We equip survey and inspection contractors, whose crews drive to remote sites and fly from small clearings without a runway.
We need a petrol-electric fixed-wing survey drone that takes off and lands vertically. We expect to buy 150 a year.

1. Wingspan 4.0 m. Take-off mass at most 32 kg with payload and petrol.
2. Payload up to 6 kg. The usual payload is our camera turret: 1.4 kg, with a 150 mm ball. Its flat top is 107 mm above the ball's centre and has four M4 threads on a 64 mm circle and two more 52 mm apart.
3. In flight the camera must see all round below the aircraft. On the ground it must be clear of grass and stones.
4. Cruise at about 100 km/h, for at least three hours with the camera.
5. Enough hover for 90 seconds at take-off and 90 seconds at landing, at full mass.
6. The airframe must bear 3 g at full mass.
7. It travels in a van. No piece may be longer than 1.7 m, and the crew rigs it with a few ordinary hand tools.
8. It stands outdoors in rain, in frost and in full sun, where its skin reaches 70 °C. The controls must stay free throughout.
9. One person on the ground must be able to stop the engine and disable the lift from outside, without reaching into the path of a propeller.
10. A fault in the payload must not cost the crew the radio link or control of the engine.
11. Petrol and its vapour must be kept away from the lift batteries and their wiring.
12. Batteries, electronics and camera must be within reach for service without taking the wing off.
13. This is a mid-priced product. Cost matters, but not at the price of a lost aircraft. Tooling must make sense at our volume.

# The design

**What the brief asks in newtons and watts**

At 32 kg the aircraft weighs 314 N, so four lift rotors carry 78 N each on average. In cruise at 100 km/h the dynamic pressure is 473 Pa. A wing of 1.08 m² then works at a lift coefficient of 314 / (473 × 1.08) = 0.61. With a maximum of 1.3 it stalls near 70 km/h, which leaves room to change over from rotors to wing.

With the camera and a full tank I assume a lift-to-drag ratio of 10 and a propeller efficiency of 65%. Cruise then takes 30 N × 27.8 m/s / 0.65 = 1.3 kW at the shaft.

**Lift kept apart from cruise**

One choice is an engine that drives a generator, which feeds tilting rotors. Hover takes about 5 kW of electricity, so the engine would have to give nearly 6 kW, and every cruise watt would pass through two machines. I keep the systems apart: four electric rotors on two booms, and a 70 cc two-stroke of 4 kW that drives a pusher directly. What cruise leaves over gives a climb of nearly 6 m/s.

An engine in the nose would put its exhaust ahead of the camera, so it goes behind the pod. The booms already carry the rotors, so they also carry an inverted V-tail behind the propeller.

Each lift motor gives 160 rpm/V, or 0.06 N m per ampere: 4.2 N m at 70 A. A 711 mm rotor takes about 2.5 N m for 72 N, so the peak is about 121 N. A 6 kg payload hangs well forward, and each front rotor then needs 314 × 0.64 / 1.12 / 2 = 90 N. The rotors lean 3° inward, so that thrust helps their torque in yaw. In cruise magnets hold the blades along the booms. The rear disc ends 23 mm ahead of the tail.

**A propeller that reaches below the ground**

The pusher is 584 mm across on an axis 142 mm up, so its tips sweep 150 mm below the skids. The lowered camera reaches 106 mm below them. Legs of about 170 mm would just clear both on flat ground, but they add drag and bulk in the van. A propeller that clears the ground would be under 284 mm across, far too small for this thrust.

So the aircraft stands on low rubber skids. The starter-generator turns the blades level by its Hall sensors and holds them there for take-off and landing. The camera retracts 118 mm into a well.

Its carriage runs on two 10 mm rods, driven by a Tr8 × 2 screw. With 6 kg aboard it lifts about 64 N against a rated 150 N. The load hangs 106 mm ahead of the screw that holds it. At 3 g that is 19 N m, or about 320 N on each ball bush, against a static rating of about 550 N.

**A wing in three pieces**

Two halves of a 4.0 m wing would be 2.0 m long and miss the van limit. I take a 1.4 m centre wing and two outer wings, with the joints outboard of the booms, so no rotor load crosses them.

At 3 g each outer wing lifts 273 N, centred 0.56 m out, which is 153 N m at the joint. The 25 × 21 carbon joiner has a section modulus of 770 mm³ and sees 200 MPa. At the pod the moment is about 374 N m. The 28 × 25.1 centre spar alone would see 490 MPa, so thirteen carbon stringers and the skins share it.

If a boom's rear rotor pulls its full 121 N and the front one stops, the boom twists the wing about its spar with 121 × 0.58 = 70 N m. A carbon tube of 32 × 29, wound at 45°, takes this to the pod at 33 MPa.

**Skins that stay as long as the carbon**

Polycarbonate skins would be easy to form, but 1.4 m of them grows nearly 5 mm over 50 K on a spar that hardly moves. The skins are 1 mm birch plywood with the grain spanwise, cut by laser, rolled hot and painted. Spruce strips close the edges.

The ailerons and ruddervators are short, so they can be sawn from one extruded polycarbonate profile. An aileron gains 0.034 mm/K. Its 3.0 mm of total end play at 20 °C is still 1.3 mm at 70 °C.

In cruise an aileron at full deflection needs about 473 Pa × 0.0266 m² × 0.052 m × 0.5 = 0.33 N m. Its servo gives 0.8 N m rated, through equal 19 mm levers.

**Booms that also cool the controllers**

Carbon booms would be lighter. Drawn aluminium tube, 60 × 0.8, also takes the controllers' heat, through cradles that fit its bore. At the front wing bolt the moment is 121 N × 0.505 m = 61 N m. With the rear rotor pulling too it is nearly as high between the bolts, where a 24.5 mm connector hole opens the tube's top. The section modulus left there is about 1,470 mm³, so the stress is 42 MPa. Tripled at the hole's edge it is about 125 MPa, under half the yield stress of 6061-T6.

**Pod and petrol**

A hand-laid carbon pod would be lighter but takes skilled hours for each shell. At 150 a year and a middle price I mould the pod in PA6 by rotation: one closed shell with a 2 mm wall, whose mouths are routed afterwards. The hatch is vacuum-formed polycarbonate. Plywood frames carry the loads, and two 10 mm aluminium seats take the wing bolts.

The moulded HDPE tank takes 4.8 litres, or 3.6 kg. It lies under the wing, close to the balance point, in a drained and vented bay behind a bulkhead. Lift leads go up into the wing ahead of that bulkhead, inside a foam ring. The starter's leads, which the lift batteries also feed, must cross the bay with the engine's, and bare they would lie in petrol vapour. So they run in a 12 × 10 aluminium tube from bulkhead to firewall. It is bonded into both, and sealant fills each end round the leads.

Fittings such as root ribs, cleats and wing tips are printed in PA12, because their shapes follow curved skins and their numbers don't pay for moulds. The boom cone is simple enough to injection-mould in PA6-GF30.

**Current and commands**

Two 6-cell packs of 10 Ah in series give 44 V. At full mass a rotor takes about 1.0 kW at its shaft. Four of them, at 81% through motor and controller, draw 5.0 kW or 113 A. A 125 A fuse and an arming plug lie under the hatch.

Radio, engine controller and lift stepper each have their own lead to the autopilot, and the computer serves only the camera. The power board fuses each of its branches. The stop switch sits in the pod's right side under the wing, between the front and rear discs. One pole cuts the engine's supply and the other disables the lift controllers.

**Building and rigging**

Tank cradles, wing seats and bulkhead go into the pod first, then the firewall with the starter's lead tube, the tank, front frames, camera lift, electronics and batteries. The engine is built on its plate and bolted to four rubber isolators. Motors, controllers, engine, camera turret, servos and carbon tubes are bought.

In the field the centre wing takes four M5 bolts and each rear boom two. Front booms latch, the tail has two hand knobs and four M3 screws at its apex, and each outer wing has one coin screw. Keyed plugs join the leads.

Under the hatch the antenna bracket comes off first, then the deck with four screws, then the boxes with two each.

**Check against the brief**

1. Span: met, 4.00 m over the lamps. Mass: to be weighed. I estimate 30.8 kg with camera and full tank, and glue, paint and the changes named below must fit in the other 1.2 kg.
2. Payload: missed as a useful flight. With 6 kg aboard only 0.2 kg is left for petrol, glue, paint and those changes: a quarter of an hour at best. The load also pulls the balance point some 80 mm ahead of the rotors' centre. With a full tank 2.6 kg is left for payload, glue, paint and changes. A laminated airframe could cure this, but for 6 kg and a full tank it must save 3.6 − 0.2 = 3.4 kg and the weight of glue, paint and changes, which has to be worked out. Does the buyer want one, at its price?
3. Camera: missed on rough ground. The raised ball stands only 12 mm up, so in long grass or on larger stones the crew needs a mat. Legs that fold up out of the camera's view in flight must be added to the skids and hold the aircraft about 250 mm higher, with the ball 262 mm up and the turning pusher's tips 250 − 150 = 100 mm; their drag, mass and folding have to be worked out. Lowered, its centre is 31 mm below the skids. The level view aft, past the skids and through the turning propeller, is to be tested.
4. Endurance: to be tested. At 0.6 kg/kWh, with some power for the generator, I expect about four hours.
5. Hover: the charge is enough, 113 A for 180 s = 5.7 Ah of 10. With the 6 kg payload the front motors need 3.1 N m against 3 rated and 4.2 peak, so their heat is to be tested. The 125 A fuse is only about a tenth above the hover current, so how long it holds in a hot pod has to be worked out. Each wing connector carries 57 A, and so does each plug between wing and rear boom. A burnt contact drops one side in hover, and plain 6 mm contacts, rated 60 A, would leave a margin of only 5%. These plugs have louvred contacts for 90 A in the same 24 mm shell, so the boom's connector hole needn't grow.
6. 3 g: to be tested on a loaded wing.
7. Transport: met. The longest pieces, the centre wing with its lock straps and the outer wings with their joiners, are 1.50 m. Hex keys, a small socket spanner, a coin and hands rig it.
8. Weather: aileron play met at 70 °C, and so is that of the ruddervators, which have the same 3.0 mm on only 327 mm. Rain and frost are to be tested. How warm the lift packs get under a hatch in full sun has to be worked out.
9. Stop: missed. The switch lies clear of every disc, but an arm that comes from the nose has only about 140 mm between pod and front disc. The switch must move to a wing tip, 2.00 − 0.64 − 0.36 = 1.0 m clear of the discs; its leads then pass two more plugs, and have to be worked out so that a loose contact can't stop engine or lift in flight.
10. Payload fault: to be tested. The wiring keeps link and engine apart from the payload, but a short circuit there must blow its fuse before the shared supply sags.
11. Petrol: separated by layout and, where the starter's leads cross the fuel bay, by their tube. Over 50 K the pod grows about 0.9 mm more than this tube, and the 2 mm bulkhead must bend by that, so the seals are to be tested in heat and frost too. Behind the firewall the leads come out 35 mm from the fill valve, so the arming plug must be out while the tank is filled.
12. Service: met for batteries, camera and the electronics ahead of the fuel bay, through the hatch: the widest piece, the 202 mm deck, passes where the mouth is 208 mm wide. Met for the lift controllers, which slide out of the booms once their two screws each and the cap or cone are undone. Met for the two compasses, which closed skins would shut in: each is 22 × 16 mm and comes out through a 30 mm hole under the outer wing, which a rubber bung closes. Missed for the tank's level sensor, which is reached only with the wing off. It must move to the tank's side, behind a sealed cover in the pod's wall; the cover, and what presses the sensor to the tank there, have to be worked out.
13. Cost: not costed. Parts, labour and tooling have to be priced for 150 a year.

The main risk is the parked pusher: if it isn't level at landing, it strikes the ground and can throw splinters. The legs must clear it even while it turns.

**Low blades, a hidden sensor and a stop among rotors**

The model that follows doesn't have the folding legs, the stop switch at a wing tip or the level sensor behind its cover. These three hold up its release, and so does the buyer's answer on the lighter airframe.

design.py (build123d, millimetres) builds the pieces and their assembly, and ends with product, the parts list, where each made piece names the folder of its shop programs. Its other words: bodies: what moves as one, the first standing still; joins: how the copies of a body hold; joints: a tree, each at 0 in the pose drawn; stops: copies that meet at the end of a range; loops: pins that close a linkage; couples: gears, screws, belts and cables; cables: drawn only; order: each copy with the way it comes from, and how far; show: about six seconds of the product at work; bends: pressed aside as the other moves; yearly: how many are made in a year; spec: the ratings, loads, sizes and flows of such a product; drives: what moves each axis; tools: tool points with their payload; balances: it walks, flies, swims or balances; unit: two parts of one bought reducer or screw. Part 1 of 7:

FILE: design.py
"""Petrol-electric VTOL survey aircraft: four lift rotors on two booms, a pusher engine, an inverted V-tail."""

import math
from collections import namedtuple
from functools import cache

from build123d import *

# x runs to the right wing, y forward, z up from the skids. A station is a distance behind the nose: y = -station.

SIDES = (1, -1)  # right, left: the order of every pair of copies
BOND, SKIN_GAP = 0.2, 0.35  # glue line; room for the unmoulded outside of a skin
POD_GAP, GAUGE_BOND = 0.6, 0.35  # filled glue lines: along the pod's unmoulded inside; round tubes that a gauge holds while they cure
LEAD_IN, CLINCH_D = 0.5, 4.2  # chamfers; the shank of an M3 clinch nut
CLEAR = {2.2: 2.5, 2.5: 2.9, 2.9: 3.2, 3: 3.4, 4: 4.5, 5: 5.5, 6: 6.6}  # clearance holes by thread
PILOT = {2.2: 1.7, 2.5: 1.9, 2.9: 2.2}  # for screws that form their own thread
PITCH = {2.5: 0.45, 3: 0.5, 4: 0.7, 5: 0.8, 6: 1, 10: 1, 16: 1}  # M10 and M16 have fine pitches

# ---- Pod. Rows: station, half width and height of the side ridge, keel, crown, fullness below and above the ridge
POD_ROWS = [
    (0, 7, 78, 73, 84, 2, 2),
    (8, 24, 79, 63, 99, 2, 2),
    (25, 43, 81, 52, 122, 2.1, 2),
    (65, 72, 86, 36, 160, 2.3, 2),
    (135, 111, 93, 21, 205, 2.6, 2.1),
    (224, 136, 102, 12, 238, 3, 2.2),
    (366, 147, 110, 8, 256, 3.4, 2.2),
    (510, 143, 114, 7, 251, 3.8, 2.3),
    (650, 136, 116, 7, 240, 4.2, 2.6),
    (830, 122, 118, 7, 238, 5, 4),
    (940, 114, 118, 7, 238, 5.5, 5),
    (1015, 108, 118, 21, 238, 5.5, 5.5),
]
POD_END, POD_WALL, BELLY_Z = 1005, 2, 10
RIDGE, RIDGE_FADE = 6, 9  # how far the side ridge stands out, and the height over which it blends in
SEAM_Z, SEAM_RISE = 126, 5  # the hatch's seat at the nose, and its slope in degrees
SEAM_KINK, SEAM_RAKE = 575, 42  # where the seam turns up over the crown, and its slope there
SEAL_T, SEAL_FREE, SEAL_W, HATCH_WALL = 2, 3, 9, 1.2  # the foam under hatch and wing, squeezed and free
HATCH_LATCHES, LATCH_GRIP, KEEPER_GRIP = (248, 535), 3.7, 3
HATCH_OPENING = [(36, 64), (81, 135), (109, 224), (120, 366), (114, 510), (108, 580), (92, 606), (56, 628)]  # half width, station
TANK_OPENING, OPENING_R = (77, 734, 980), 20  # half width, from, to
LEAD_OPENING, LEAD_OPENING_R = (58, 688, 720), 12  # the wing's leads come up ahead of the fuel bay
WING_SEAL = (LEAD_OPENING[0] + SEAL_W, 0.022, 0.178), (LEAD_OPENING[0] + 0.5, 0.039, 0.143)  # a ring round that mouth, outside and inside: half width, and parts of the chord
BULKHEAD, BULKHEAD_T, BULKHEAD_LAP, HARNESS_AT = 724, 2, 20, [(-92, 80), (-92, 50)]  # shuts the fuel bay off from the electrics; the generator's leads and the engine's pass it
LEAD_TUBE = (12, 10, 720, 1010)  # outside, bore, and the stations of its ends: takes the generator's leads through the fuel bay, with sealant in both ends
DRAINS, LIMBER = {5: (275, 470, 563, 706), 8: (745, 832, 930)}, 12  # diameter and stations: each bay drains through the belly, the nose through a notch in its frame
BAY_VENT, BAY_VENT_D = (800, 185), 8  # the fuel bay breathes under the wing
SKID_X, SKID_W, SKID_FROM, SKID_TO = 63, 22, 500, 950
CHINE_W, CHINE_FROM, CHINE_TO, CHINE_H, CHINE_LEAN = 74, 590, 970, 30, 12  # the flank of the runner beside each skid; its low front end is short, to fit the printer
FILLET_ROWS, FILLET_EDGE = [(690, 4), (720, 10), (780, 14), (900, 14), (960, 12), (996, 6)], 1  # the blend from pod to wing: station, height
CLEAT_SCREWS = {  # station and height of the screw heads on each side
    "front": [(253, 71), (265, 82), (277, 71)],
    "middle": [(445, 67), (457, 78), (469, 67)],
    "rear": [(522, 88), (552, 88), (596, 55), (624, 55), (610, 38)],
}
CLEAT_PAD, CLEAT_WEB, CLEAT_IN, CLEAT_BOSS, CLEAT_GUSSET = 2.5, 3, 84, 14, (24, 60, 2)
FRAMES, FRAME_T, TURRET_FRAME_T, CRADLE_T, FRAME_HALF = (100, 286, 508, 760, 900), 4, 8, (6, 4), 104
TRAY_T, BATTERY_FLOOR, AVIONICS_FLOOR, BAY_FROM, BAY_TO = 3, 38, 100, 516, BULKHEAD - BOND / 2
SHELF_Z, SHELF_D, SHELF_T, TENON = 97, 54, 6, 24  # the front antenna's shelf on the first frame
SEAT_X, SEAT_T, SEAT_Z, SEAT_FROM, SEAT_TO = 86, 10, 192, 735, 912  # wing seats
SEAT_LEG, SEAT_FOOT, SEAT_SCREWS, CRADLE_TOP, KEY_WAY = 14, 158, (180, 166), 202, 10  # each is bolted by two legs to the cradles, whose shoulders stand under the pod's
TANK_W, TANK_FROM, TANK_TO, TANK_FLOOR, TANK_TOP, TANK_R, TANK_WALL, TANK_STRAPS = 150, 737, 949, 20, 196, 18, 2, (792, 872)  # 5.1 litres
NECK_Z, NECK_OUT, NECK_BORE, NECK_L = 160, 28, 24, 16  # high up, where a hand reaches its hoses
VENT_STATION, VENT_GROMMET, ULLAGE = 832, (16, 12, 20, TANK_WALL), 12  # the vent's float shuts so far under the tank's top, and leaves 0.35 litres for warm petrol
OUTLET_Z, OUTLET_GROMMET, LEVEL_SENSOR, LEVEL_SENSOR_AT = 30, (8, 5, 11, POD_WALL), (20, 140, 2), (-34, 108)  # its hose ends overboard, low on the left; the gauge reads through the tank's wall
SENSOR_PAD, SENSOR_LEAD_Z = 10, 64  # foam, squeezed to 6.9, keeps the gauge's strip on that wall as it bulges
TANK_STOP, TANK_STOP_X, TANK_PLAY, FLOOR_SHORT = (7, 20, 54, 12), 51, (1.2, 0.3), 9  # post, toe, top and width; the tank lies on the rear pair and grows toward the front; the floor ends so far from each post
PACK, PACK_FROM, PACK_PAD, SMALL_PACK, STRAPS, STRAP_W, STRAP_T = (50, 176, 64), 110, (96, 12, 8), (100, 138, 16), (165, 230), 20, 1.5

# ---- Avionics
BOARD, BOARD_HOLES, BOARD_AT, BOARD_LIFT = (100, 90, 1.6), (90, 80), (-28, -566), 9
BOARD_PORTS = {
    "battery": (-32, 38), "generator": (-32, -38), "right servos": (-41, 7), "left servos": (-41, -7), "payload": (-12, 38), "computer": (-5, 16), "lift": (-5, -18),
    "stop": (-10, -38), "engine": (10, -38), "lamps": (44, 23), "autopilot": (44, -1), "radio": (44, -25),
}
BAR, BAR_STATION, BAR_APART, BAR_PITCH, BAR_FIXING, BAR_LIFT = (100, 14, 5), 640, 34, 20, 44, 10
BAR_TILT, STAND_SCREW = 30, 664  # the terminals look at the hatch, and a straight driver reaches them
LUGS, LUG_REACH, LUG_H = {"Main lug": 9, "Cable lug": 7.4, "Small lug": 4.5}, 12, 14  # the barrels' diameters
AUTOPILOT, AUTOPILOT_AT, PAD_T = (46, 70, 22), (60, -558), 4
TRAY_HALF, SERVICE_WINDOW = 112, (86, 626)  # half width and rear edge of the opening over the boxes
CARRIER, CARRIER_T, CARRIER_RIB, CARRIER_FIXINGS = [(101, 519), (101, 586), (80, 612)], 2, 24, [(s * 95, -station) for station in (526, 578) for s in SIDES]
CARRIER_FOOT, RIB_PLAY = 4, 1  # the rails on which the deck lies; the room between its ribs and the tray's arms
BRACKET, BRACKET_Z, BRACKET_T, BRACKET_FIXINGS = (42, 26), 206, 3, [(s * 14, -16) for s in SIDES]  # the rear satellite antenna's, on the turret frame: width and height, its top, its wall
FUSE_SHELF, ARMING_AT, ARMING_PLUG = (76, 412), (96, -486), 30  # on the right middle cleat: its inner and its front edge
FUSE, FUSE_AT, FUSE_FIXINGS, BRANCH_FUSE, BRANCH_FUSE_AT = (20, 42, 24), (96, -436), [(0, v * 14) for v in SIDES], (12, 30, 20), (-74, -645)
STOP_AT, STOP_D, STOP_L, STOP_GRIP = (706, 156), 16, 16, 2.4  # station and height in the right wall, under the wing
BELLY_BOXES = {"Computer": ((58, 87, 30), 0), "Radio": ((50, 66, 20), 58), "Engine controller": ((50, 64, 20), -58)}  # size, and place across
BOX_STATION, BOX_SCREWS, BOX_BASE, RAIL = DRAINS[5][2], 38, (87, 2), (128, 8, 6)  # they stand side by side on two rails, clear of any water
SPREADER, SPREADER_FROM = (RAIL[0], 170, 0.8), 520  # leads their heat into the belly, which the airflow cools

# ---- Turret and its lift
TURRET_STATION, TURRET_Z, BALL_D, BALL_W, WELL_D, STROKE = 376, 87, 150, 104, 158, 118
WINDOWS = {"Zoom window": (46, 17), "Thermal window": (38, -23)}  # diameter, degrees above the line of sight
NECK_TOP, PAN_H, DAMPER, DAMPER_R = 84, 23, 15, 32
CATCH_X, CATCH_SLEEVE = 26, (7, 4.3, 22)  # two bolts catch the turret if a damper tears
CARRIAGE_Z, CARRIAGE_T = TURRET_Z + NECK_TOP + PAN_H + DAMPER, 5
GUIDE_X, GUIDE_STATION, GUIDE_D, GUIDE_BORE, LEAD_STATION, LEAD = 42, 474, 10, 4, 482, 2  # hollow shafts
BUSH_D, BUSH_L, BUSH_FLANGE, BUSH_T, BUSH_SCREWS = 19, 29, 40, 6, 29  # LMF10UU, two back to back on each rod
LINER_TOP, LINER_FLANGE, WIPER_BORE, WIPER_T, LID_D, LID_H = 80, 166, 149.3, 1, 151, 16
LIFT_HALF, LIFT_FROM, LIFT_T, LIFT_SCREWS, ROD_SCREW = 54, 461, 8, 28, (4, 6)
LEDGE, LEDGE_X, LEDGE_SCREWS, LEDGE_PIN, LEDGE_PIN_STATION = (24, 20), 35, 7, (4, 14), 497  # the lift stands on two pins and lifts off them
LIFT_Z = (CARRIAGE_Z - BUSH_T - BUSH_L - STROKE - LIFT_T, CARRIAGE_Z - BUSH_T + BUSH_L)
STEPPER, STEPPER_L, STEPPER_HOLES, STEPPER_PILOT, LEAD_L, NUT_SCREWS = 42.3, 34, 31, 22, 176, 8  # NEMA 17

# ---- Engine: its own origin is the middle of its feet
THRUST_Z, FIREWALL_T, ISOLATOR, ENGINE_PLATE_T, STANDOFF_L = 142, 1.5, 20, 4, 42
ISOLATORS = [(s * 67, z) for z in (96, 180) for s in SIDES]
PLATE_STATION = POD_END + FIREWALL_T + ISOLATOR
ENGINE_STATION = PLATE_STATION + ENGINE_PLATE_T + STANDOFF_L
FEET = [(s * 35, v * 40) for v in SIDES for s in SIDES]
CYLINDER_Y, INTAKE_Y, THROTTLE_Z, HUB_Y = {1: -48, -1: -68}, -58, 63, -158
INJECTOR_Y, INJECTOR_Z, SERVO_SPACER = -26, 48, (5, 2.7, 18)  # the injector points forward, away from the silencers
SILENCER_X, SILENCER_Z, SILENCER_D, STACK_D, STACK_Y, STACK_TOP = 66, 63, 38, 11, -100, 161
ENGINE_HEAT = {"Silencer": 350, "Cylinder": 180, "Crankcase": 90, "Generator rotor": 80, "Throttle body": 50}  # deg C at full power
PUSHER_D, PUSHER_HUB, PUSHER_CIRCLE, PILOT_D = 584, (44, 22), 29, 10
PUSHER_ROWS = [(2, 28, 0, 15), (26, 30, 12, 14), (50, 36, 32, 12), (90, 46, 29, 9), (150, 50, 18, 7), (220, 41, 12.5, 5), (272, 26, 10, 3.2), (PUSHER_D / 2, 10, 9.5, 1.6)]
PUMP_Z, PUMP_SCREWS, IGNITION_AT, IGNITION_SCREWS = 48, 26, (68, 56), 19
APRON_FIXINGS = [(s * x, z) for x, z in ((26, 30), (89, 54)) for s in SIDES]  # bolt the firewall's lower edge, under pump and ignition, to the pod's stiff rim
FILL_AT, VALVE_D, GROMMETS, GROMMET = (-68, 54), 10, [(38, 70), (-38, 70)], (12, 8, 16, FIREWALL_T)  # for the hose and the engine's leads

# ---- Wing. Its frame has y = 0 on the leading edge and z = 0 on the chord; an outer panel's x starts at the joint
JOINT_X, JOINT_GAP = 700, 0.3
WING_LE, WING_Z, INCIDENCE, DIHEDRAL = 675, 230, 2, 4
ROOT_CHORD, TIP_CHORD, TIP_SWEEP = 325, 168, 46
PANEL_FROM, PANEL_TO = 8, 1250
FOIL_UP, FOIL_DOWN = 0.095, 0.055  # heights above and below the chord, as parts of it
SKIN, TRAILING = 1, 1.3  # a skin's wall, and its height at the trailing edge. Birch aircraft plywood, face grain spanwise: it stays as long as the carbon in sun and frost
SKIN_FROM = 0.02  # the part of the chord where the plywood begins, on the nose strip's flanks; the seam is filled and sanded flush
TIP_ROWS = [(0, 0, 168, 1), (14, 1, 163, 0.99), (28, 5, 148, 1), (40, 12, 120, 1.08), (49, 22, 78, 1.25)]  # out, nose back, chord, fullness
SPAR, REAR_SPAR = (-107, 13, 28, 25.1), (-238, 3.5, 12, 10.1)  # y, z, outside, bore
JOINER, DOWEL = (25, 21, 200), (10, 8, 32)  # outside, bore, length each side of the joint
TORQUE_TUBE, TORQUE_COLLAR = (-44, 5.5, 32, 29), 30  # y, z, outside, bore: carries each boom's pitching moment to the pod
STRINGER, STRINGER_BORE = 3, 2  # square tubes that keep the skins from buckling
STRINGERS = {  # start, length, and where they lie under the upper skin and on the lower, as parts of the chord
    "Centre stringer": (-642, 1284, (0.175, 0.27, 0.38, 0.485, 0.595, 0.705, 0.825), (0.175, 0.31, 0.44, 0.575, 0.705, 0.825)),
    "Long stringer": (16, 1115, (0.18, 0.385, 0.5, 0.61), (0.18,)),
    "Root stringer": (16, 600, (0.73, 0.85), (0.44, 0.6, 0.76)),
    "Tip stringer": (700, 430, (), (0.36, 0.53)),
}
NOSE_LAP, NOSE_CUT = 12, 12.3  # a spruce strip forms the leading edge and closes the torsion box, and the ribs end behind it
WEDGE = (5, 13)  # another joins the skins so far ahead of the trailing edge
WEB_Y, WEB_T, CAP_T, CAP_SPAN = -88.3, 6, 1.5, (15, 1135)  # the outer spar: a plywood web with a carbon cap against each skin
RIB_T, HINGE_RIB_T, RIB_END, SADDLE_L = 3, 4, 0.92, 50
CENTRE_RIBS, OUTER_RIBS = (200, 340, 480), (90, 180, 400, 780, 980, 1236)
BOLT_Y, BOLT_BOSS, BOLT_SLEEVE, BOLT_WASHER = (-70, -215), 20, (10, 5.3, 20), (15, 5.3, 1.2)  # wing and boom bolts clamp metal only
SLEEVE_Z, SLEEVE_HOLE = 204, 10.5  # their sleeves stand out under the wing, down to this height; the holes that they pass
POWER_Y, POWER_HOLE, SIGNAL_AT, CABLE_HOLE = -165, 24, (-137, 4), 10
POD_PLUG_Y, POD_POWER_X, POD_SIGNAL_X = -30, 17, 42  # each side has its own two connectors to the pod
COMPASS, COMPASS_AT = (22, 16, 6), (-112, 5)  # on each panel's third rib, far from the lift current
COMPASS_BUNG, COMPASS_HOLE = (30, 0, 36, 1.5), (423, -114)  # a closed grommet shuts the hole through which each is reached, between spar and stringer
LOCK_Y, LOCK_Z, LOCK_SLOPE, LOCK_RISE, LOCK_STRAP, LOCK_SCREWS, LOCK_X, LOCK_BOSS = -140, 31.6, 4.1, 1.65, (-53, 50, 16, 1.5), (-45, -15), 38, 9
FAIRING_HALF, FAIRING_FROM, FAIRING_Z, FAIRING_WALL = 96, -228, 14, 1.5
PITOT_X, PITOT_Z, PITOT_D, PITOT_TIP, PITOT_END, PITOT_PILOT = 847, -22, 8, 177, -126, 10
ANTENNAS = {1: (847, -130, 165, 12, 10), -1: (932, -120, 205, 11, 6)}  # x, y, length, diameter at root and tip
TIP_LAMP, TAIL_LAMP, TAIL_LAMP_Y = (50, 8), (76, 24), -76

# ---- Booms and lift rotors. A boom's frame lies on its axis
BOOM_X, BOOM_Z, BOOM_D, BOOM_WALL, CONE_WALL, CORE_DRAFT = 640, 176, 60, 0.8, 2.2, 0.6
BOOM_NOSE, BOOM_JOINT, BOOM_TAPER, BOOM_NECK, BOOM_END, NECK_D = 135, 675, 1420, 1648, 1722, 29
FLANGE_T, SPIGOT_D, SPIGOT_L, SLIDE_FIT = 1.5, 52, 46, 0.06
CAP_SPIGOT, CAP_SCREW, KEY_PIN, KEY_R = 14, 8, (4, 8), 18.5  # the pin clocks the front boom
CONE_SLEEVE, CONE_SPIGOT, CONE_SCREW, SLEEVE_BORE = (58.2, 36), (54.4, 20), 14, ((56, 16), (52, 40))  # cap and cone unscrew, and the controllers slide out there
PYLON_ROWS = [(17, 52, 677, 1024), (30, 46, 680, 1013), (42, 53, 679, 1000), (52, 66, 677, 990)]  # height, width, from, to: it flares into boom and wing
PYLON_BORE, PYLON_WINDOWS, PYLON_R = 41, ((685, 735), (755, 823), (856, 880), (900, 988)), 8  # bridges between them take the sleeves and the connector
ROTOR_STATIONS, ROTOR_D, ROTOR_HUB, ROTOR_CIRCLE = (240, 1358), 711, (36, 10), 23
ROTOR_ROWS = [(0, 26, 0, 7), (22, 27, 3, 7), (45, 36, 15, 7), (85, 58, 20, 6), (145, 72, 15, 5.5), (215, 64, 10.5, 4.5), (290, 46, 7.5, 3.2), (340, 28, 6.5, 2.2), (ROTOR_D / 2, 12, 6, 1.4)]
MOTOR_SEAT, MOTOR_SEAT_TOP, MOTOR_CIRCLE, MAGNET_R = (36, 100, 11), 36, 35, 43
BACKING, BACKING_Z = (35, 34), 22.5  # inside the tube: the motor's four screws clamp tube and seat between it and the motor
CANT, SEAT_PIN, SEAT_PINS = 3, (3, 6), (0, 24)  # each rotor leans inward, so that its thrust helps its torque in yaw; two pins set the lean
MOTOR_D, MOTOR_H, VENT_D = 90, 39, 8
LEAD_Y, LEAD_BORE, LEAD_GROMMET = -26, 18, (14, 11, 17, 1)  # the phase leads go down through seat and tube; the grommet's hole, bore, outside and panel
CONTROLLERS, CONTROLLER_TURN, CONTROLLER_SCREWS = (426, 1198), (90, 0), 10  # the front ones are screwed to the tube's inner side; the rear ones to its floor
CONTROLLER, CONTROLLER_Z = (34, 80, 18), -19
KNOB_STATION, TAIL_SPIGOT, TAIL_SPIGOT_FROM, TAIL_SPIGOT_L = 1702, (16, 12), 1666, 95
LATCH_FIXING, LATCH_PITCH, LATCH_BASE_T = 9, 6.5, 1.2  # the latch's and the keeper's two holes: from the seam, and apart
LATCH_SADDLE = (26, 36, 30)  # the booms' latches stand on curved plates: width, and reach behind and ahead of the seam
POWER_PLUG, POWER_L, SIGNAL_PLUG, SIGNAL_L = 24, 24, 11.8, 16

# ---- Tail. A panel's frame has y = 0 on the leading edge and z outward; the left one runs along +x, the right along -x
TAIL_LE, TAIL_CHORD, TAIL_FOIL, TAIL_ANGLE = 1737, 215, 0.065, 34
TAIL_FROM, TAIL_TO, APEX_R, APEX_SCREWS, FOOT_END = 32, 704, 50, 716, 1968
TAIL_TUBES, TUBE_WALL, TUBE_FROM, TUBE_TO = ((-46, 12), (-131, 10)), 0.7, 12, 736  # y and diameter
TAIL_RIBS = (TAIL_FROM, (TAIL_FROM + TAIL_TO - HINGE_RIB_T) / 2, TAIL_TO - HINGE_RIB_T)
PRINT_WALL, APEX_GRIP, CORE_CHORD = 1.2, 21, 0.88  # a printed aerofoil is hollow over this part of its chord

# ---- Control surfaces. A surface's frame lies on its hinge, at the end with the horn
FLAP_CHORD, FLAP_NOSE, FLAP_WALL, COVE, SHROUD_Y = 52, 16.5, 0.7, 6, 10  # the skins end COVE ahead of the hinge
AILERON_FROM, AILERON_L, AILERON_Z = 632, 512, 2.2
HINGE_D, HINGE_WALL, HINGE_BORE = 8, 0.5, 8.4  # a tube runs through each surface and stiffens it
END_PLAY = 1.5  # at each end: an aileron gains 0.034 a kelvin on its bay, and still has 1 in all at 80 C
HINGE_BEARING, FLAP_TIP = 8.1, 10  # the surface turns in the reamed bores of its horn and its tip
RUDDER_L = TAIL_RIBS[1] - TAIL_RIBS[0] - HINGE_RIB_T - 2 * END_PLAY
HORN_L, HORN_X, HORN_T, HORN_R, HORN_BOSS, PUSHROD = 16, 12, 3, 19, 7, 80
TONGUE_Y, TONGUE_L, TONGUE_WALL = (-34, -6), 14, 1.2
SERVO, SERVO_AXIS, SERVO_EARS, SERVO_X = (33, 36, 15), 9, (8, 10.5, 6), 18  # case; shaft from its end; ears from, to, overhang
SERVO_LUG, SERVO_LUG_X = (8, 2), 9  # a wing servo lies flat on two lugs: their width and thickness, and their middle
COVER_X, COVER_Y, COVER_T, COVER_R, COVER_EDGE = (4, 58), (-41, 21), 0.8, 3, 4
SERVO_LEAN = {"wing": -4.4, "tail": -3.5}  # the cover follows the skin

FASTENERS = {  # every screw in a metal thread without a lock nut is set with threadlocker
    "Cleat screw": ("TAPPING", 2.9, 13), "Board screw": ("TAPPING", 2.9, 9.5), "Bar screw": ("TAPPING", 2.9, 13), "Strap screw": ("TAPPING", 2.9, 9.5),
    "Cover screw": ("TAPPING", 2.2, 6.5), "Terminal screw": ("ISO7380", 5, 6), "Lift screw": ("ISO7380", 4, 16), "Stepper screw": ("ISO4762", 3, 12),
    "Bush screw": ("ISO4762", 4, 20), "Nut screw": ("ISO4762", 3, 10), "Damper screw": ("ISO4762", 4, 8), "Isolator screw": ("ISO4762", 6, 16),
    "Engine screw": ("ISO4762", 5, 55), "Pusher screw": ("ISO4762", 5, 35), "Firewall screw": ("ISO4762", 3, 6), "Servo screw": ("ISO4762", 2.5, 25),
    "Wing bolt": ("ISO4762", 5, 30), "Front boom bolt": ("ISO4762", 5, 30), "Rear boom bolt": ("ISO4762", 5, 30), "Motor screw": ("ISO7380", 4, 20),
    "Rotor screw": ("ISO4762", 3, 16), "Controller screw": ("ISO7380", 3, 16), "Latch screw": ("ISO7380", 2.5, 5), "Apex screw": ("ISO7380", 3, 25),
    "Carrier screw": ("ISO7380", 3, 12), "Fuse screw": ("ISO7380", 3, 8), "Catch screw": ("ISO4762", 4, 30), "Lug screw": ("TAPPING", 2.2, 9.5),
    "Cap screw": ("TAPPING", 2.9, 6.5), "Cone screw": ("ISO7380", 3, 5), "Ring screw": ("ISO7380", 3, 6), "Seat screw": ("ISO7380", 4, 16), "Box screw": ("ISO7380", 3, 6),
    "Bracket screw": ("TAPPING", 2.9, 9.5), "Apron screw": ("ISO7380", 4, 12),
}

# ---- Frames of the main parts
UPRIGHT = Rot(90, 0, 0)  # stands a flat piece across the aircraft: its z points aft
EDGEWISE = Location(Plane.YZ)  # stands a flat piece along the aircraft: its z points right
FLIP = Rot(180, 0, 0)
SEAM = Pos(0, 0, SEAM_Z) * Rot(-SEAM_RISE, 0, 0)  # the hatch's seat
COLLAR = SEAM * Pos(0, -SEAM_KINK, 0) * Rot(SEAM_RISE - SEAM_RAKE, 0, 0)  # the slanted wall behind the hatch
ENGINE = Pos(0, -ENGINE_STATION, THRUST_Z)
TURRET = Pos(0, -TURRET_STATION, TURRET_Z)
WING = Pos(0, -WING_LE, WING_Z) * Rot(INCIDENCE, 0, 0)
OUTER = {s: WING * Pos(s * JOINT_X, 0, 0) * Rot(0, -s * DIHEDRAL, 0) for s in SIDES}
LOCK = {s: WING * Pos(s * JOINT_X, LOCK_Y, LOCK_Z) * Rot(LOCK_SLOPE, 0, 0) * Rot(0, -s * LOCK_RISE, 0) * Rot(0, 0, 90 - s * 90) for s in SIDES}
BOOM = {s: Pos(s * BOOM_X, 0, BOOM_Z) for s in SIDES}
TAIL = {s: BOOM[s] * Pos(0, -TAIL_LE, 0) * Rot(0, s * TAIL_ANGLE, 0) for s in SIDES}
LEAN = {s: Rot(0, -s * CANT, 0) for s in SIDES}
SEATS = [Pos(0, -station, MOTOR_SEAT_TOP) * Rot(0, 0, 180 * k) for k, station in enumerate(ROTOR_STATIONS)]  # their -y points at the wing
MOTORS = [BOOM[s] * LEAN[s] * seat for seat in SEATS for s in SIDES]


# ================================================================ features, which work on the open BuildPart

LOW = (Align.CENTER, Align.CENTER, Align.MIN)
HIGH = (Align.CENTER, Align.CENTER, Align.MAX)
Drill = namedtuple("Drill", "at d depth tap", defaults=[0])  # runs down the -z of its place; tap: the thread's depth


def pin(at, along, d, length, mode=Mode.ADD):
    with Locations(Plane(origin=at, z_dir=along)):
        Cylinder(d / 2, length, align=LOW, mode=mode)


def bore(at, along, d, depth):
    pin(at, along, d, depth, Mode.SUBTRACT)


def block(xs, ys, zs, mode=Mode.ADD):
    with Locations(Vector(*(sum(v) / 2 for v in (xs, ys, zs)))):
        Box(*(abs(b - a) for a, b in (xs, ys, zs)), mode=mode)


def sink(holes):
    drills = [Solid.make_cylinder(h.d / 2, h.tap or h.depth, Plane(h.at * FLIP)) for h in holes]
    drills += [Solid.make_cylinder((h.d - PITCH[h.d]) / 2, h.depth, Plane(h.at * FLIP)) for h in holes if 0 < h.tap < h.depth]
    add(drills, mode=Mode.SUBTRACT)


def spin(profile, mode=Mode.ADD):
    """Revolves (radius, z) points about Z."""
    revolve(Face(Wire.make_polygon([(r, 0, z) for r, z in profile])), Axis.Z, mode=mode)


def window(xs, ys, radius=0, mode=Mode.SUBTRACT):
    """A rectangle in the open BuildSketch."""
    with Locations((sum(xs) / 2, sum(ys) / 2)):
        size = abs(xs[1] - xs[0]), abs(ys[1] - ys[0])
        RectangleRounded(*size, radius, mode=mode) if radius else Rectangle(*size, mode=mode)


def rounds(d, *centres, mode=Mode.SUBTRACT):
    """Circles in the open BuildSketch."""
    with Locations(*centres):
        Circle(d / 2, mode=mode)


def mirrored(piece):
    with BuildPart() as other:
        add(piece)
        mirror(about=Plane.YZ, mode=Mode.REPLACE)
    return other.part


def stepped(outside, inside):
    """The profile of a turned piece from (diameter, length) steps along z, with a lead-in on its four rims."""
    chains = []
    for steps, way in ((outside, -1), (inside, 1)):
        points, z = [], 0
        for d, length in steps:
            points += [(d / 2, z), (d / 2, z + length)]
            z += length
        first, last = points[0][0], points[-1][0]
        chains.append([(first + way * LEAD_IN, 0), (first, LEAD_IN), *points[1:-1], (last, z - LEAD_IN), (last + way * LEAD_IN, z)])
    return chains[0] + chains[1][::-1]


def seen_from(frame, place):
    return frame.inverse() * place


def both(half):
    return (-half, half)


def polar(d, count, start=45):
    return [(d / 2 * math.cos(math.radians(start + 360 * k / count)), d / 2 * math.sin(math.radians(start + 360 * k / count))) for k in range(count)]


def corners(w, h):
    return [(a * w / 2, b * h / 2) for b in SIDES for a in SIDES]


# ================================================================ outer forms


def smooth(rows, x):
    """The row at x, on curves through the rows that never overshoot."""
    rates = [[(v - u) / (b[0] - a[0]) for u, v in zip(a, b)] for a, b in zip(rows, rows[1:])]
    slopes = [rates[0], *([2 * p * q / (p + q) if p * q > 0 else 0 for p, q in zip(a, b)] for a, b in zip(rates, rates[1:])), rates[-1]]
    k = max([0] + [i for i, row in enumerate(rows[:-1]) if row[0] <= x])
    h = rows[k + 1][0] - rows[k][0]
    t = (x - rows[k][0]) / h
    return [(1 + 2 * t) * (1 - t) ** 2 * a + t * (1 - t) ** 2 * h * p + t * t * (3 - 2 * t) * b + t * t * (t - 1) * h * q for a, b, p, q in zip(rows[k], rows[k + 1], slopes[k], slopes[k + 1])]


def pod_point(station, t):
    """A point on the pod's right side: t is -1 on the keel, 0 on the ridge and 1 on the crown."""
    _, half, ridge_z, keel, crown, n_below, n_above = smooth(POD_ROWS, station)
    high, n = (crown - ridge_z, n_above) if t > 0 else (keel - ridge_z, n_below)
    a, ridge = abs(t) * math.pi / 2, RIDGE * min(half / 90, 1)
    r = (math.cos(a) ** n + math.sin(a) ** n) ** (-1 / n)
    rise = high * r * math.sin(a)
    return Vector((half - ridge + ridge * math.exp(-abs(rise) / RIDGE_FADE)) * r * math.cos(a), -station, ridge_z + rise)


def pod_normal(station, t):
    t = max(min(t, 0.999), -0.999)
    return (pod_point(station, t + 1e-4) - pod_point(station, t - 1e-4)).cross(pod_point(station + 0.5, t) - pod_point(station - 0.5, t)).normalized()


def pod_section(station, inset=0.0):
    """The pod's outline at a station, so far inside the skin: one curve below the ridges and one above."""
    steps, arcs = [0, 0.05, 0.11, 0.19, 0.28, 0.38, 0.48, 0.58, 0.7, 0.84, 1], []
    for way in (-1, 1):
        half = []
        for t in steps:
            normal = pod_normal(station, way * t if t else -0.001)
            across = Vector(normal.X * (t < 1), 0, normal.Z * (t > 0))
            half.append(pod_point(station, way * t) - across * (inset / across.length**2))
        arcs.append(Edge.make_spline(half + [Vector(-p.X, p.Y, p.Z) for p in half[-2::-1]], parameters=steps + [2 - t for t in steps[-2::-1]]))
    return Wire(arcs)


@cache
def pod_form(inset=0.0, nose=None):
    first, last = inset if nose is None else nose, POD_ROWS[-1][0]
    return Solid.make_loft([pod_section(first + (last - first) * (k / 27) ** 1.9, inset) for k in range(28)])


def pod_cut(frame, z, inset=0.0):
    """The pod's form where a frame's plane at height z cuts it, as a face on XY."""
    cut = pod_form(inset).moved(frame.inverse()) & Face.make_rect(3000, 3000, Plane.XY.offset(z))
    return cut.faces()[0].moved(Pos(0, 0, -z))


def upward(face):
    return face if face.normal_at().Z > 0 else -face


def pod_outline(station, inset=0.0):
    """The pod's section as a face on XY."""
    return upward(Face(pod_section(station, inset).moved((Pos(0, -station, 0) * UPRIGHT).inverse())))


def pod_spot(station, z, side):
    """A place on the pod's skin: z points out, x up."""
    low, high = -1, 1
    for _ in range(30):
        t = (low + high) / 2
        low, high = (t, high) if pod_point(station, t).Z < z else (low, t)
    point, normal = pod_point(station, t), pod_normal(station, t)
    normal = Vector(side * normal.X, normal.Y, normal.Z)
    return Location(Plane((side * point.X, point.Y, point.Z), x_dir=Vector(0, 0, 1) - normal * normal.Z, z_dir=normal))


def foil_height(u, chord, height):
    return 10 * height * chord * (0.2969 * u**0.5 - 0.126 * u - 0.3516 * u**2 + 0.2843 * u**3 - 0.1036 * u**4) + math.copysign(TRAILING, height) * u


def foil_point(u, chord, height, inset=0.0):
    """(y, z) from the leading edge, at a part of the chord and so far inside the skin. A negative height is the underside."""
    if not u:
        return -inset, 0
    slope = (foil_height(u + 1e-5, chord, height) - foil_height(u - 1e-5, chord, height)) / (2e-5 * chord)
    shift = inset * math.copysign(1, height) / math.hypot(1, slope)
    return -u * chord - shift * slope, foil_height(u, chord, height) - shift


def foil_edge(x, chord, height, inset=0.0, nose=0.0):
    """Half an aerofoil from the leading edge back."""
    us = [(1 - math.cos(math.pi * k / 21)) / (1 - math.cos(math.pi * 20 / 21)) * (1 - inset / chord) for k in range(21)]
    return Edge.make_spline([Vector(x, nose + y, z) for y, z in (foil_point(u, chord, height, inset) for u in us)], parameters=list(range(21)))


def foil_run(plan, x, height, start, end, inset=0.0):
    """A stretch of it, between two parts of the chord."""
    chord, nose = plan(x)
    us = [(start**0.5 + (end**0.5 - start**0.5) * k / 12) ** 2 for k in range(13)]
    return Edge.make_spline([Vector(x, nose + y, z) for y, z in (foil_point(u, chord, height, inset) for u in us)], parameters=list(range(13)))


def half_foil(x, chord, height, inset=0.0, nose=0.0, plinth=0.0):
    """Half a section, closed along the chord or on a drafted plinth beyond it."""
    curve = foil_edge(x, chord, height, inset, nose)
    front, back, under = curve @ 0, curve @ 1, -math.copysign(plinth, height)
    path = [back, Vector(x, back.Y - plinth / 12, under), *[Vector(x, front.Y + plinth / 12, under)] * bool(plinth), front]
    return Wire([curve, *(Edge.make_line(a, b) for a, b in zip(path, path[1:]))])


def whole_foil(x, chord, up, down, inset=0.0, nose=0.0):
    upper, lower = foil_edge(x, chord, up, inset, nose), foil_edge(x, chord, -down, inset, nose)
    return Wire([upper, Edge.make_line(upper @ 1, lower @ 1), lower])


def core_foil(x, chord, up, down, wall, nose=0.0):
    """A smaller aerofoil, for a hollow that leaves the thin trailing part solid."""
    short = CORE_CHORD * chord
    return whole_foil(x, short, (up * chord - wall) / short, (down * chord - wall) / short, 0, nose - 2 * wall)


def centre_plan(x):
    """Chord and leading edge at x: here of the centre wing, below of an outer panel and of the tail."""
    return ROOT_CHORD, 0


def panel_plan(x):
    return ROOT_CHORD + (TIP_CHORD - ROOT_CHORD) * x / PANEL_TO, -TIP_SWEEP * x / PANEL_TO


def tail_plan(x):
    return TAIL_CHORD, 0


def skin_z(plan, x, y, height):
    chord, nose = plan(x)
    return foil_height((nose - y) / chord, chord, height)


def half_form(plan, height, xs, inset=0.0, plinth=0.0):
    return Solid.make_loft([half_foil(x, plan(x)[0], height, inset, plan(x)[1], plinth) for x in xs], ruled=True)


def wing_form(plan, xs, inset=0.0, up=FOIL_UP, down=FOIL_DOWN):
    return Solid.make_loft([whole_foil(x, plan(x)[0], up, down, inset, plan(x)[1]) for x in xs], ruled=True)


def rib_outline(plan, x, up=FOIL_UP, down=FOIL_DOWN):
    """The room between the skins at x, less the glue line, as a face on XY."""
    return Plane.YZ.to_local_coords(Face(whole_foil(0, plan(x)[0], up, down, SKIN + BOND, plan(x)[1])))


@cache
def stringer_places(name, side=1):
    """In the wing's frame, the upper ones first: z runs outward along a stringer's middle, and y points at its skin."""
    start, length, *rows = STRINGERS[name]
    plan, places = centre_plan if start < 0 else panel_plan, []
    for height, u in [(height, u) for height, row in zip((FOIL_UP, -FOIL_DOWN), rows) for u in row]:
        ends = []
        for x in (start, start + length):
            chord, nose = plan(x)
            slope = (foil_height(u + 1e-4, chord, height) - foil_height(u - 1e-4, chord, height)) / (2e-4 * chord)
            out = Vector(0, slope, 1).normalized() * math.copysign(1, height)
            ends.append(Vector(side * x, nose - u * chord, foil_height(u, chord, height)) - out * (SKIN + BOND / 2 + STRINGER / 2))
        run = ends[1] - ends[0]
        places.append(Location(Plane(ends[0], x_dir=out.cross(run), z_dir=run)))
    return places


def notches(rib, *names, mode=Mode.SUBTRACT):
    """In the open BuildSketch: room for the stringers that cross a rib, whose middle plane is given in the wing's frame."""
    for name in names:
        for place in stringer_places(name):
            line = Plane(seen_from(rib, place))
            reach = -line.origin.Z / line.z_dir.Z
            if 0 < reach < STRINGERS[name][1]:
                spot, skew = line.origin + line.z_dir * reach, abs(line.x_dir.Z) * HINGE_RIB_T
                with Locations(Pos(spot.X, spot.Y) * Rot(0, 0, math.degrees(math.atan2(line.x_dir.Y, line.x_dir.X)))):
                    window(both((STRINGER + BOND + skew) / 2), (-(STRINGER + BOND) / 2, STRINGER), mode=mode)


def panel_spot(x, y, side=1):
    """A place on an outer panel's underside: z points into the wing."""
    slope = skin_z(panel_plan, x, y + 0.5, -FOIL_DOWN) - skin_z(panel_plan, x, y - 0.5, -FOIL_DOWN)
    return Pos(side * x, y, skin_z(panel_plan, x, y, -FOIL_DOWN)) * Rot(math.degrees(math.atan(slope)), 0, 0)


def under_wing(gap):
    """A curve so far below the centre wing's underside, in the aircraft's frame."""
    return foil_run(centre_plan, 0, -FOIL_DOWN, 0, 1, -gap).moved(WING)


def side_view(curve, points):
    """A side view, closed from the curve's end through the points to its start, and drawn out across the aircraft."""
    path = [curve @ 1, *points, curve @ 0]
    outline = Wire([curve, *(Edge.make_line(a, b) for a, b in zip(path, path[1:]))])
    return Solid.extrude(Face(outline).moved(Pos(-200, 0, 0)), (400, 0, 0))


@cache
def pod_body(inset=0.0):
    """The pod's form, less what the hatch, the wing, the flat belly and the firewall take from it."""
    saddle = under_wing(inset + SEAL_T)
    kink = SEAM * Pos(0, -SEAM_KINK - inset * math.tan(math.radians(SEAM_RAKE - SEAM_RISE) / 2), -inset)
    crest = (COLLAR * Pos(0, -125, -inset)).position
    points = [Vector(0, inset - POD_END, (saddle @ 1).Z), Vector(0, inset - POD_END, BELLY_Z + inset), Vector(0, 30, BELLY_Z + inset)]
    points += [(SEAM * Pos(0, 30, -inset)).position, kink.position, crest, Vector(0, (saddle @ 0).Y, crest.Z)]
    return (pod_form(inset) & side_view(saddle, points)).solids()[0]


def boom_body(path, slope=0.0):
    """A closed form about Y, through (station, radius) points or curves of them; a curve narrows at this slope at both ends."""
    edges, last = [], None
    for step in path:
        points = [Vector(r, -station, 0) for station, r in step]
        if last is not None and (last - points[0]).length > 1e-6:
            edges.append(Edge.make_line(last, points[0]))
        if len(points) > 1:
            edges.append(Edge.make_three_point_arc(*points) if len(points) == 3 else Edge.make_spline(points, [Vector(-slope, -1, 0)] * 2))
        last = points[-1]
    return Solid.revolve(Face(Wire([*edges, Edge.make_line(last, Vector(0, -path[0][0][0], 0))])), 360, Axis.Y)


def blade(rows):
    """A blade along +X that moves toward +Y and pulls along +Z, from rows (radius, chord, pitch angle, thickness)."""
    faces = [(0.44, 0), (0.4, 0.28), (0.3, 0.5), (0.1, 0.62), (-0.25, 0.44), (-0.56, 0.04)], [(0.44, 0), (0.4, -0.22), (0.3, -0.35), (0.1, -0.38), (-0.25, -0.2), (-0.56, -0.04)]
    sections = []
    for k in range(17):
        r, chord, angle, thick = smooth(rows, rows[0][0] + (rows[-1][0] - rows[0][0]) * (1 - math.cos(math.pi * (k + 2) / 18)) / 2)
        back, face = (Edge.make_spline([Vector(r, u * chord, v * thick).rotate(Axis.X, angle) for u, v in side], parameters=[0, 1, 2, 3, 4.2, 5.2]) for side in faces)
        sections.append(Wire([back, Edge.make_line(back @ 1, face @ 1), face]))
    return Solid.make_loft(sections)


AT = {}  # the place of every copy, by piece

# ================================================================ standard parts


@cache
def make_screw(name):
    standard, d, length = FASTENERS[name]
    head_d, head_h = {"ISO4762": ({2.5: 4.5, 3: 5.5, 4: 7, 5: 8.5, 6: 10}.get(d), d), "ISO7380": (1.9 * d, 0.55 * d), "TAPPING": (1.9 * d, 0.83 * d)}[standard]
    with BuildPart() as screw:
        Cylinder(head_d / 2, head_h, align=LOW)
        fillet(screw.edges().sort_by(Axis.Z)[-1], head_h * (0.1 if standard == "ISO4762" else 0.8))
        Cylinder(d / 2, length, align=HIGH)
        with BuildSketch(Plane.XY.offset(head_h)):
            RegularPolygon(0.3 * d, 6, major_radius=False)
        extrude(amount=-head_h / 2, mode=Mode.SUBTRACT)
    return screw.part


@cache
def make_lock_nut(d, flats, height):
    with BuildPart() as nut:
        with BuildSketch():
            RegularPolygon(flats / 2, 6, major_radius=False)
        extrude(amount=0.7 * height)
        Cylinder(0.45 * flats, height, align=LOW)
        Hole(d / 2)
    return nut.part


@cache
def make_ring(d, inside, length):
    """A washer, bearing, pane, magnet or tube, standing on z = 0."""
    with BuildPart() as ring:
        Cylinder(d / 2, length, align=LOW)
        if inside:
            Hole(inside / 2)
    return ring.part


@cache
def make_set_screw(d, length):
    with BuildPart() as screw:
        Cylinder(d / 2, length, align=HIGH)
    return screw.part


@cache
def make_insert():
    with BuildPart() as insert:
        Cylinder(2.5, 6, align=HIGH)
        Hole(2)
    return insert.part


@cache
def make_clinch_nut():
    with BuildPart() as nut:
        Cylinder(3.15, 1.5, align=LOW)
        Cylinder(CLINCH_D / 2, 0.9, align=HIGH)
        Hole(1.5)
    return nut.part


@cache
def make_rivet(grip, d=2.5):
    with BuildPart() as rivet:
        spin([(0, 0.6 * d), (0.5 * d, 0.45 * d), (0.87 * d, 0), (d / 2, 0), (d / 2, -grip), (0.87 * d, -grip), (0.5 * d, -grip - 0.45 * d), (0, -grip - 0.6 * d)])
    return rivet.part


@cache
def make_buffer(d, thread, stud, tapped):
    with BuildPart() as buffer:
        Cylinder(d / 2, d, align=LOW)
        Cylinder(thread / 2, stud, align=HIGH)
        bore((0, 0, d), (0, 0, -1), thread, tapped + 1)
    return buffer.part


@cache
def make_case(size, edge=2):
    """A cased unit or a pack of cells, standing on z = 0."""
    with BuildPart() as case:
        Box(*size, align=LOW)
        fillet(case.edges().filter_by(Axis.Z), edge)
    return case.part


@cache
def make_plug(d, length):
    """The half of a keyed connector whose nose points down. Its leads leave at the back or at the side."""
    with BuildPart() as plug:
        Cylinder(d / 2, length, align=LOW)
        Cylinder(d / 2 - 2, length / 2, align=HIGH)
        block((d / 2 - 3, d / 2), both(d), (-length / 2, 0), Mode.SUBTRACT)
    return plug.part


@cache
def make_socket(d, length):
    with BuildPart() as socket:
        Cylinder(d / 2, length, align=HIGH)
        add(make_plug(d, length), mode=Mode.SUBTRACT)
    return socket.part

@cache
def make_latch():
    """A toggle latch: the seam is at x = 0, and the bail reaches over it. Base, lever and bail are drawn shut as one"""
    with BuildPart() as latch:
        block((-22, -3), both(6), (0, LATCH_BASE_T))
        block((-34, -14), both(6), (LATCH_BASE_T, 6))
        fillet(latch.edges().filter_by(Axis.Y).group_by(Axis.Z)[-1], 2.5)
        for s in SIDES:
            block((-22, 16.6), (s * 5.8, s * 7.4), (3, 4.6))
        block((15, 16.6), both(7.4), (3, 4.6))
        for v in SIDES:
            bore((-LATCH_FIXING, v * LATCH_PITCH / 2, 0), (0, 0, 1), 2.7, LATCH_BASE_T)
    return latch.part


@cache
def make_keeper():
    with BuildPart() as keeper:
        block((3, 15), both(6), (0, LATCH_BASE_T))
        block((13.5, 15), both(5), (0, 6))
        block((13.5, 16), both(5), (4.8, 6))
        for v in SIDES:
            bore((LATCH_FIXING, v * LATCH_PITCH / 2, 0), (0, 0, 1), 2.7, LATCH_BASE_T)
    return keeper.part


@cache
def make_tube_latch(side):
    """The latch (-1) or its keeper (1) on a plate that is curved to the boom."""
    width, *reach = LATCH_SADDLE
    with BuildPart() as latch:
        with BuildSketch():
            window((3 * side, reach[side > 0] * side), both(width / 2), width / 2 - 3, Mode.ADD)
        extrude(amount=width / 2, both=True)
        with Locations(Pos(0, 0, -BOOM_D / 2 - 0.05) * EDGEWISE):
            Cylinder(BOOM_D / 2 + 0.05 + LATCH_BASE_T - BOND, 4 * width, mode=Mode.INTERSECT)
            Cylinder(BOOM_D / 2 + 0.1, 4 * width, mode=Mode.SUBTRACT)
        add(make_keeper() if side > 0 else make_latch())
        sink([Drill(at, 2.7, 4) for at in latch_fixings(HOME, side)])
    return latch.part


def latch_fixings(seams, side):
    """The places of the heads that hold the latches (-1) or their keepers (1)."""
    return [at * Pos(side * LATCH_FIXING, v * LATCH_PITCH / 2, LATCH_BASE_T) for at in seams for v in SIDES]


# ================================================================ pod

SLEEVES = {x: [WING * Pos(s * x, y, (SLEEVE_Z - WING_Z - y * math.sin(math.radians(INCIDENCE))) / math.cos(math.radians(INCIDENCE))) for y in BOLT_Y for s in SIDES] for x in (SEAT_X, BOOM_X)}
BOLTS = {x: [at * Pos(0, 0, BOLT_SLEEVE[2] + BOLT_WASHER[2]) for at in places] for x, places in SLEEVES.items()}
HATCH = SEAM * Pos(0, 0, SEAL_T)
LATCH_SPOTS = [pod_spot(station, SEAM_Z + SEAL_T / 2 + station * math.tan(math.radians(SEAM_RISE)), s) * Pos(0, 0, 0.05) for station in HATCH_LATCHES for s in SIDES]
CLEAT_SPOTS = {cleat: {s: [pod_spot(station, z, s) * Pos(0, 0, 0.05) for station, z in screws] for s in SIDES} for cleat, screws in CLEAT_SCREWS.items()}
STOP_SPOT = pod_spot(*STOP_AT, 1) * Pos(0, 0, 0.09)
OUTLET_SPOT, VENT_SPOT = pod_spot(VENT_STATION, OUTLET_Z, -1), Pos(0, -VENT_STATION, TANK_TOP)
SEAT_FIXINGS = [(s * SEAT_X, z) for s in SIDES for z in SEAT_SCREWS]
FIREWALL = Pos(0, -POD_END, 0) * UPRIGHT
FIREWALL_FACE = FIREWALL * Pos(0, 0, FIREWALL_T)
PUMP_FIXINGS = [(s * PUMP_SCREWS, PUMP_Z) for s in SIDES]
IGNITION_FIXINGS = [(IGNITION_AT[0], IGNITION_AT[1] + v * IGNITION_SCREWS) for v in SIDES]
AT["Cleat screw"] = [spot for s in SIDES for spots in CLEAT_SPOTS.values() for spot in spots[s]]
AT["Latch rivet"] = latch_fixings(LATCH_SPOTS, -1)
AT["Keeper rivet"] = latch_fixings(LATCH_SPOTS, 1)
POD_HOLES = [Drill(at * Pos(0, 0, 1), CLEAR[2.9], 6) for at in AT["Cleat screw"]] + [Drill(at, 2.6, 7) for at in AT["Latch rivet"]]
POD_HOLES += [Drill(at * Pos(0, 0, 6), SLEEVE_HOLE, 8) for at in SLEEVES[SEAT_X]] + [Drill(STOP_SPOT * Pos(0, 0, 1), STOP_D + 0.5, 6)]
POD_HOLES += [Drill(FIREWALL_FACE * Pos(*p), d, 6) for d, points in ((CLEAR[6], ISOLATORS), (CLEAR[4], APRON_FIXINGS), (KEY_WAY, PUMP_FIXINGS + IGNITION_FIXINGS + SEAT_FIXINGS), (18, [*GROMMETS, FILL_AT]), (LEAD_TUBE[0] + 2, HARNESS_AT[:1])) for p in points]
POD_HOLES += [Drill(Pos(0, -station, BELLY_Z - 1) * FLIP, d, 6) for d, stations in DRAINS.items() for station in stations]
POD_HOLES += [Drill(pod_spot(*BAY_VENT, s) * Pos(0, 0, 1), BAY_VENT_D, 6) for s in SIDES] + [Drill(OUTLET_SPOT * Pos(0, 0, 1), OUTLET_GROMMET[0], 6)]
HATCH_HOLES = [Drill(seen_from(HATCH, at), 2.6, 7) for at in AT["Keeper rivet"]]


def pod_openings():
    """Seen from above: the mouth under the hatch, and the two under the wing, for its leads and for the tank."""
    with BuildSketch() as openings:
        Polygon(*[(x, -station) for x, station in HATCH_OPENING[::-1]], *[(-x, -station) for x, station in HATCH_OPENING], align=None)
        window(both(TANK_OPENING[0]), (-TANK_OPENING[1], -TANK_OPENING[2]), mode=Mode.ADD)
        fillet(openings.vertices(), OPENING_R)
        window(both(LEAD_OPENING[0]), (-LEAD_OPENING[1], -LEAD_OPENING[2]), LEAD_OPENING_R, Mode.ADD)
    return openings.sketch


@cache
def make_pod_shell():
    with BuildPart() as shell:
        add(pod_body())
        add(pod_body(POD_WALL), mode=Mode.SUBTRACT)
        extrude(pod_openings().moved(Pos(0, 0, SEAM_Z - 4)), amount=150, mode=Mode.SUBTRACT)
        bore((0, -TURRET_STATION, 0), (0, 0, 1), WELL_D, 40)
        sink(POD_HOLES)
    return shell.part


@cache
def hatch_trim():
    """The hatch's rear edge seen from above, from its right rim to its left."""
    wall = pod_cut(COLLAR, SEAL_T, HATCH_WALL / 2).moved(seen_from(HATCH, COLLAR * Pos(0, 0, SEAL_T)))
    arch = max(wall.edges(), key=lambda edge: (edge @ 0.5).Z)
    points = sorted((p for k in range(31) if (p := arch @ (k / 30)).Z > -9), key=lambda p: -p.X)
    return [(p.X, p.Y) for p in points]


@cache
def make_hatch():
    trim = hatch_trim()
    with BuildPart() as hatch:
        add(pod_form().moved(HATCH.inverse()))
        add(pod_form(HATCH_WALL).moved(HATCH.inverse()), mode=Mode.SUBTRACT)
        with BuildSketch():
            with BuildLine():
                Spline(*trim)
                Polyline(trim[-1], (-160, trim[-1][1]), (-160, 0), (160, 0), (160, trim[0][1]), trim[0])
            make_face()
        extrude(amount=150, mode=Mode.INTERSECT)
        sink(HATCH_HOLES)
    return hatch.part


@cache
def make_hatch_seal():
    outline = pod_cut(SEAM, SEAL_T)
    with BuildPart() as seal:
        with BuildSketch():
            add(outline)
            add(outline.moved(Pos(SEAL_W, -SEAL_W, 0)) & outline.moved(Pos(-SEAL_W, -SEAL_W, 0)), mode=Mode.SUBTRACT)
            window(both(200), (0, 2 - SEAM_KINK), mode=Mode.INTERSECT)
        extrude(amount=SEAL_FREE)
    return seal.part


@cache
def make_collar_seal():
    outline = pod_cut(COLLAR, SEAL_FREE)
    with BuildPart() as seal:
        with BuildSketch():
            add(outline)
            add(outline.moved(Pos(SEAL_W / 2, SEAL_W, 0)) & outline.moved(Pos(-SEAL_W / 2, SEAL_W, 0)), mode=Mode.SUBTRACT)
            window(both(200), (-1, -200), mode=Mode.INTERSECT)
        extrude(amount=SEAL_FREE)
    return seal.part


@cache
def make_wing_seal():
    """Lies on the saddle round the leads' mouth, and keeps rain and petrol vapour out of it. The tape's glued butt joints are left out"""
    with BuildPart() as seal:
        for (half, *run), more, mode in zip(WING_SEAL, (0, 1), (Mode.ADD, Mode.SUBTRACT)):
            add(Solid.make_loft([skin_section(centre_plan, x, -FOIL_DOWN, *run, (-SEAL_T - more, SEAL_FREE - SEAL_T + more)) for x in both(half)], ruled=True), mode=mode)
    return seal.part


@cache
def make_skid():
    with BuildPart() as skid:
        with BuildSketch():
            SlotOverall(SKID_TO - SKID_FROM, SKID_W, rotation=90)
        extrude(amount=BELLY_Z)
    return skid.part


@cache
def make_chine():
    """Blends the right skid into the pod's side. It is hollow, and drains at its rear end."""
    with BuildPart() as chine:
        for inset, mode in ((0, Mode.ADD), (PRINT_WALL, Mode.SUBTRACT)):
            with BuildSketch(Pos(SKID_X, -(CHINE_FROM + CHINE_TO) / 2, BELLY_Z - PRINT_WALL + inset)):
                SlotOverall(CHINE_TO - CHINE_FROM - 2 * inset, CHINE_W - 2 * inset, rotation=90)
            extrude(amount=CHINE_H, taper=CHINE_LEAN, mode=mode)
        split(bisect_by=Plane.YZ.offset(SKID_X + SKID_W / 2 + BOND))
        add(pod_body(-0.75 * BOND), mode=Mode.SUBTRACT)
    return chine.part


@cache
def make_left_chine():
    return mirrored(make_chine())
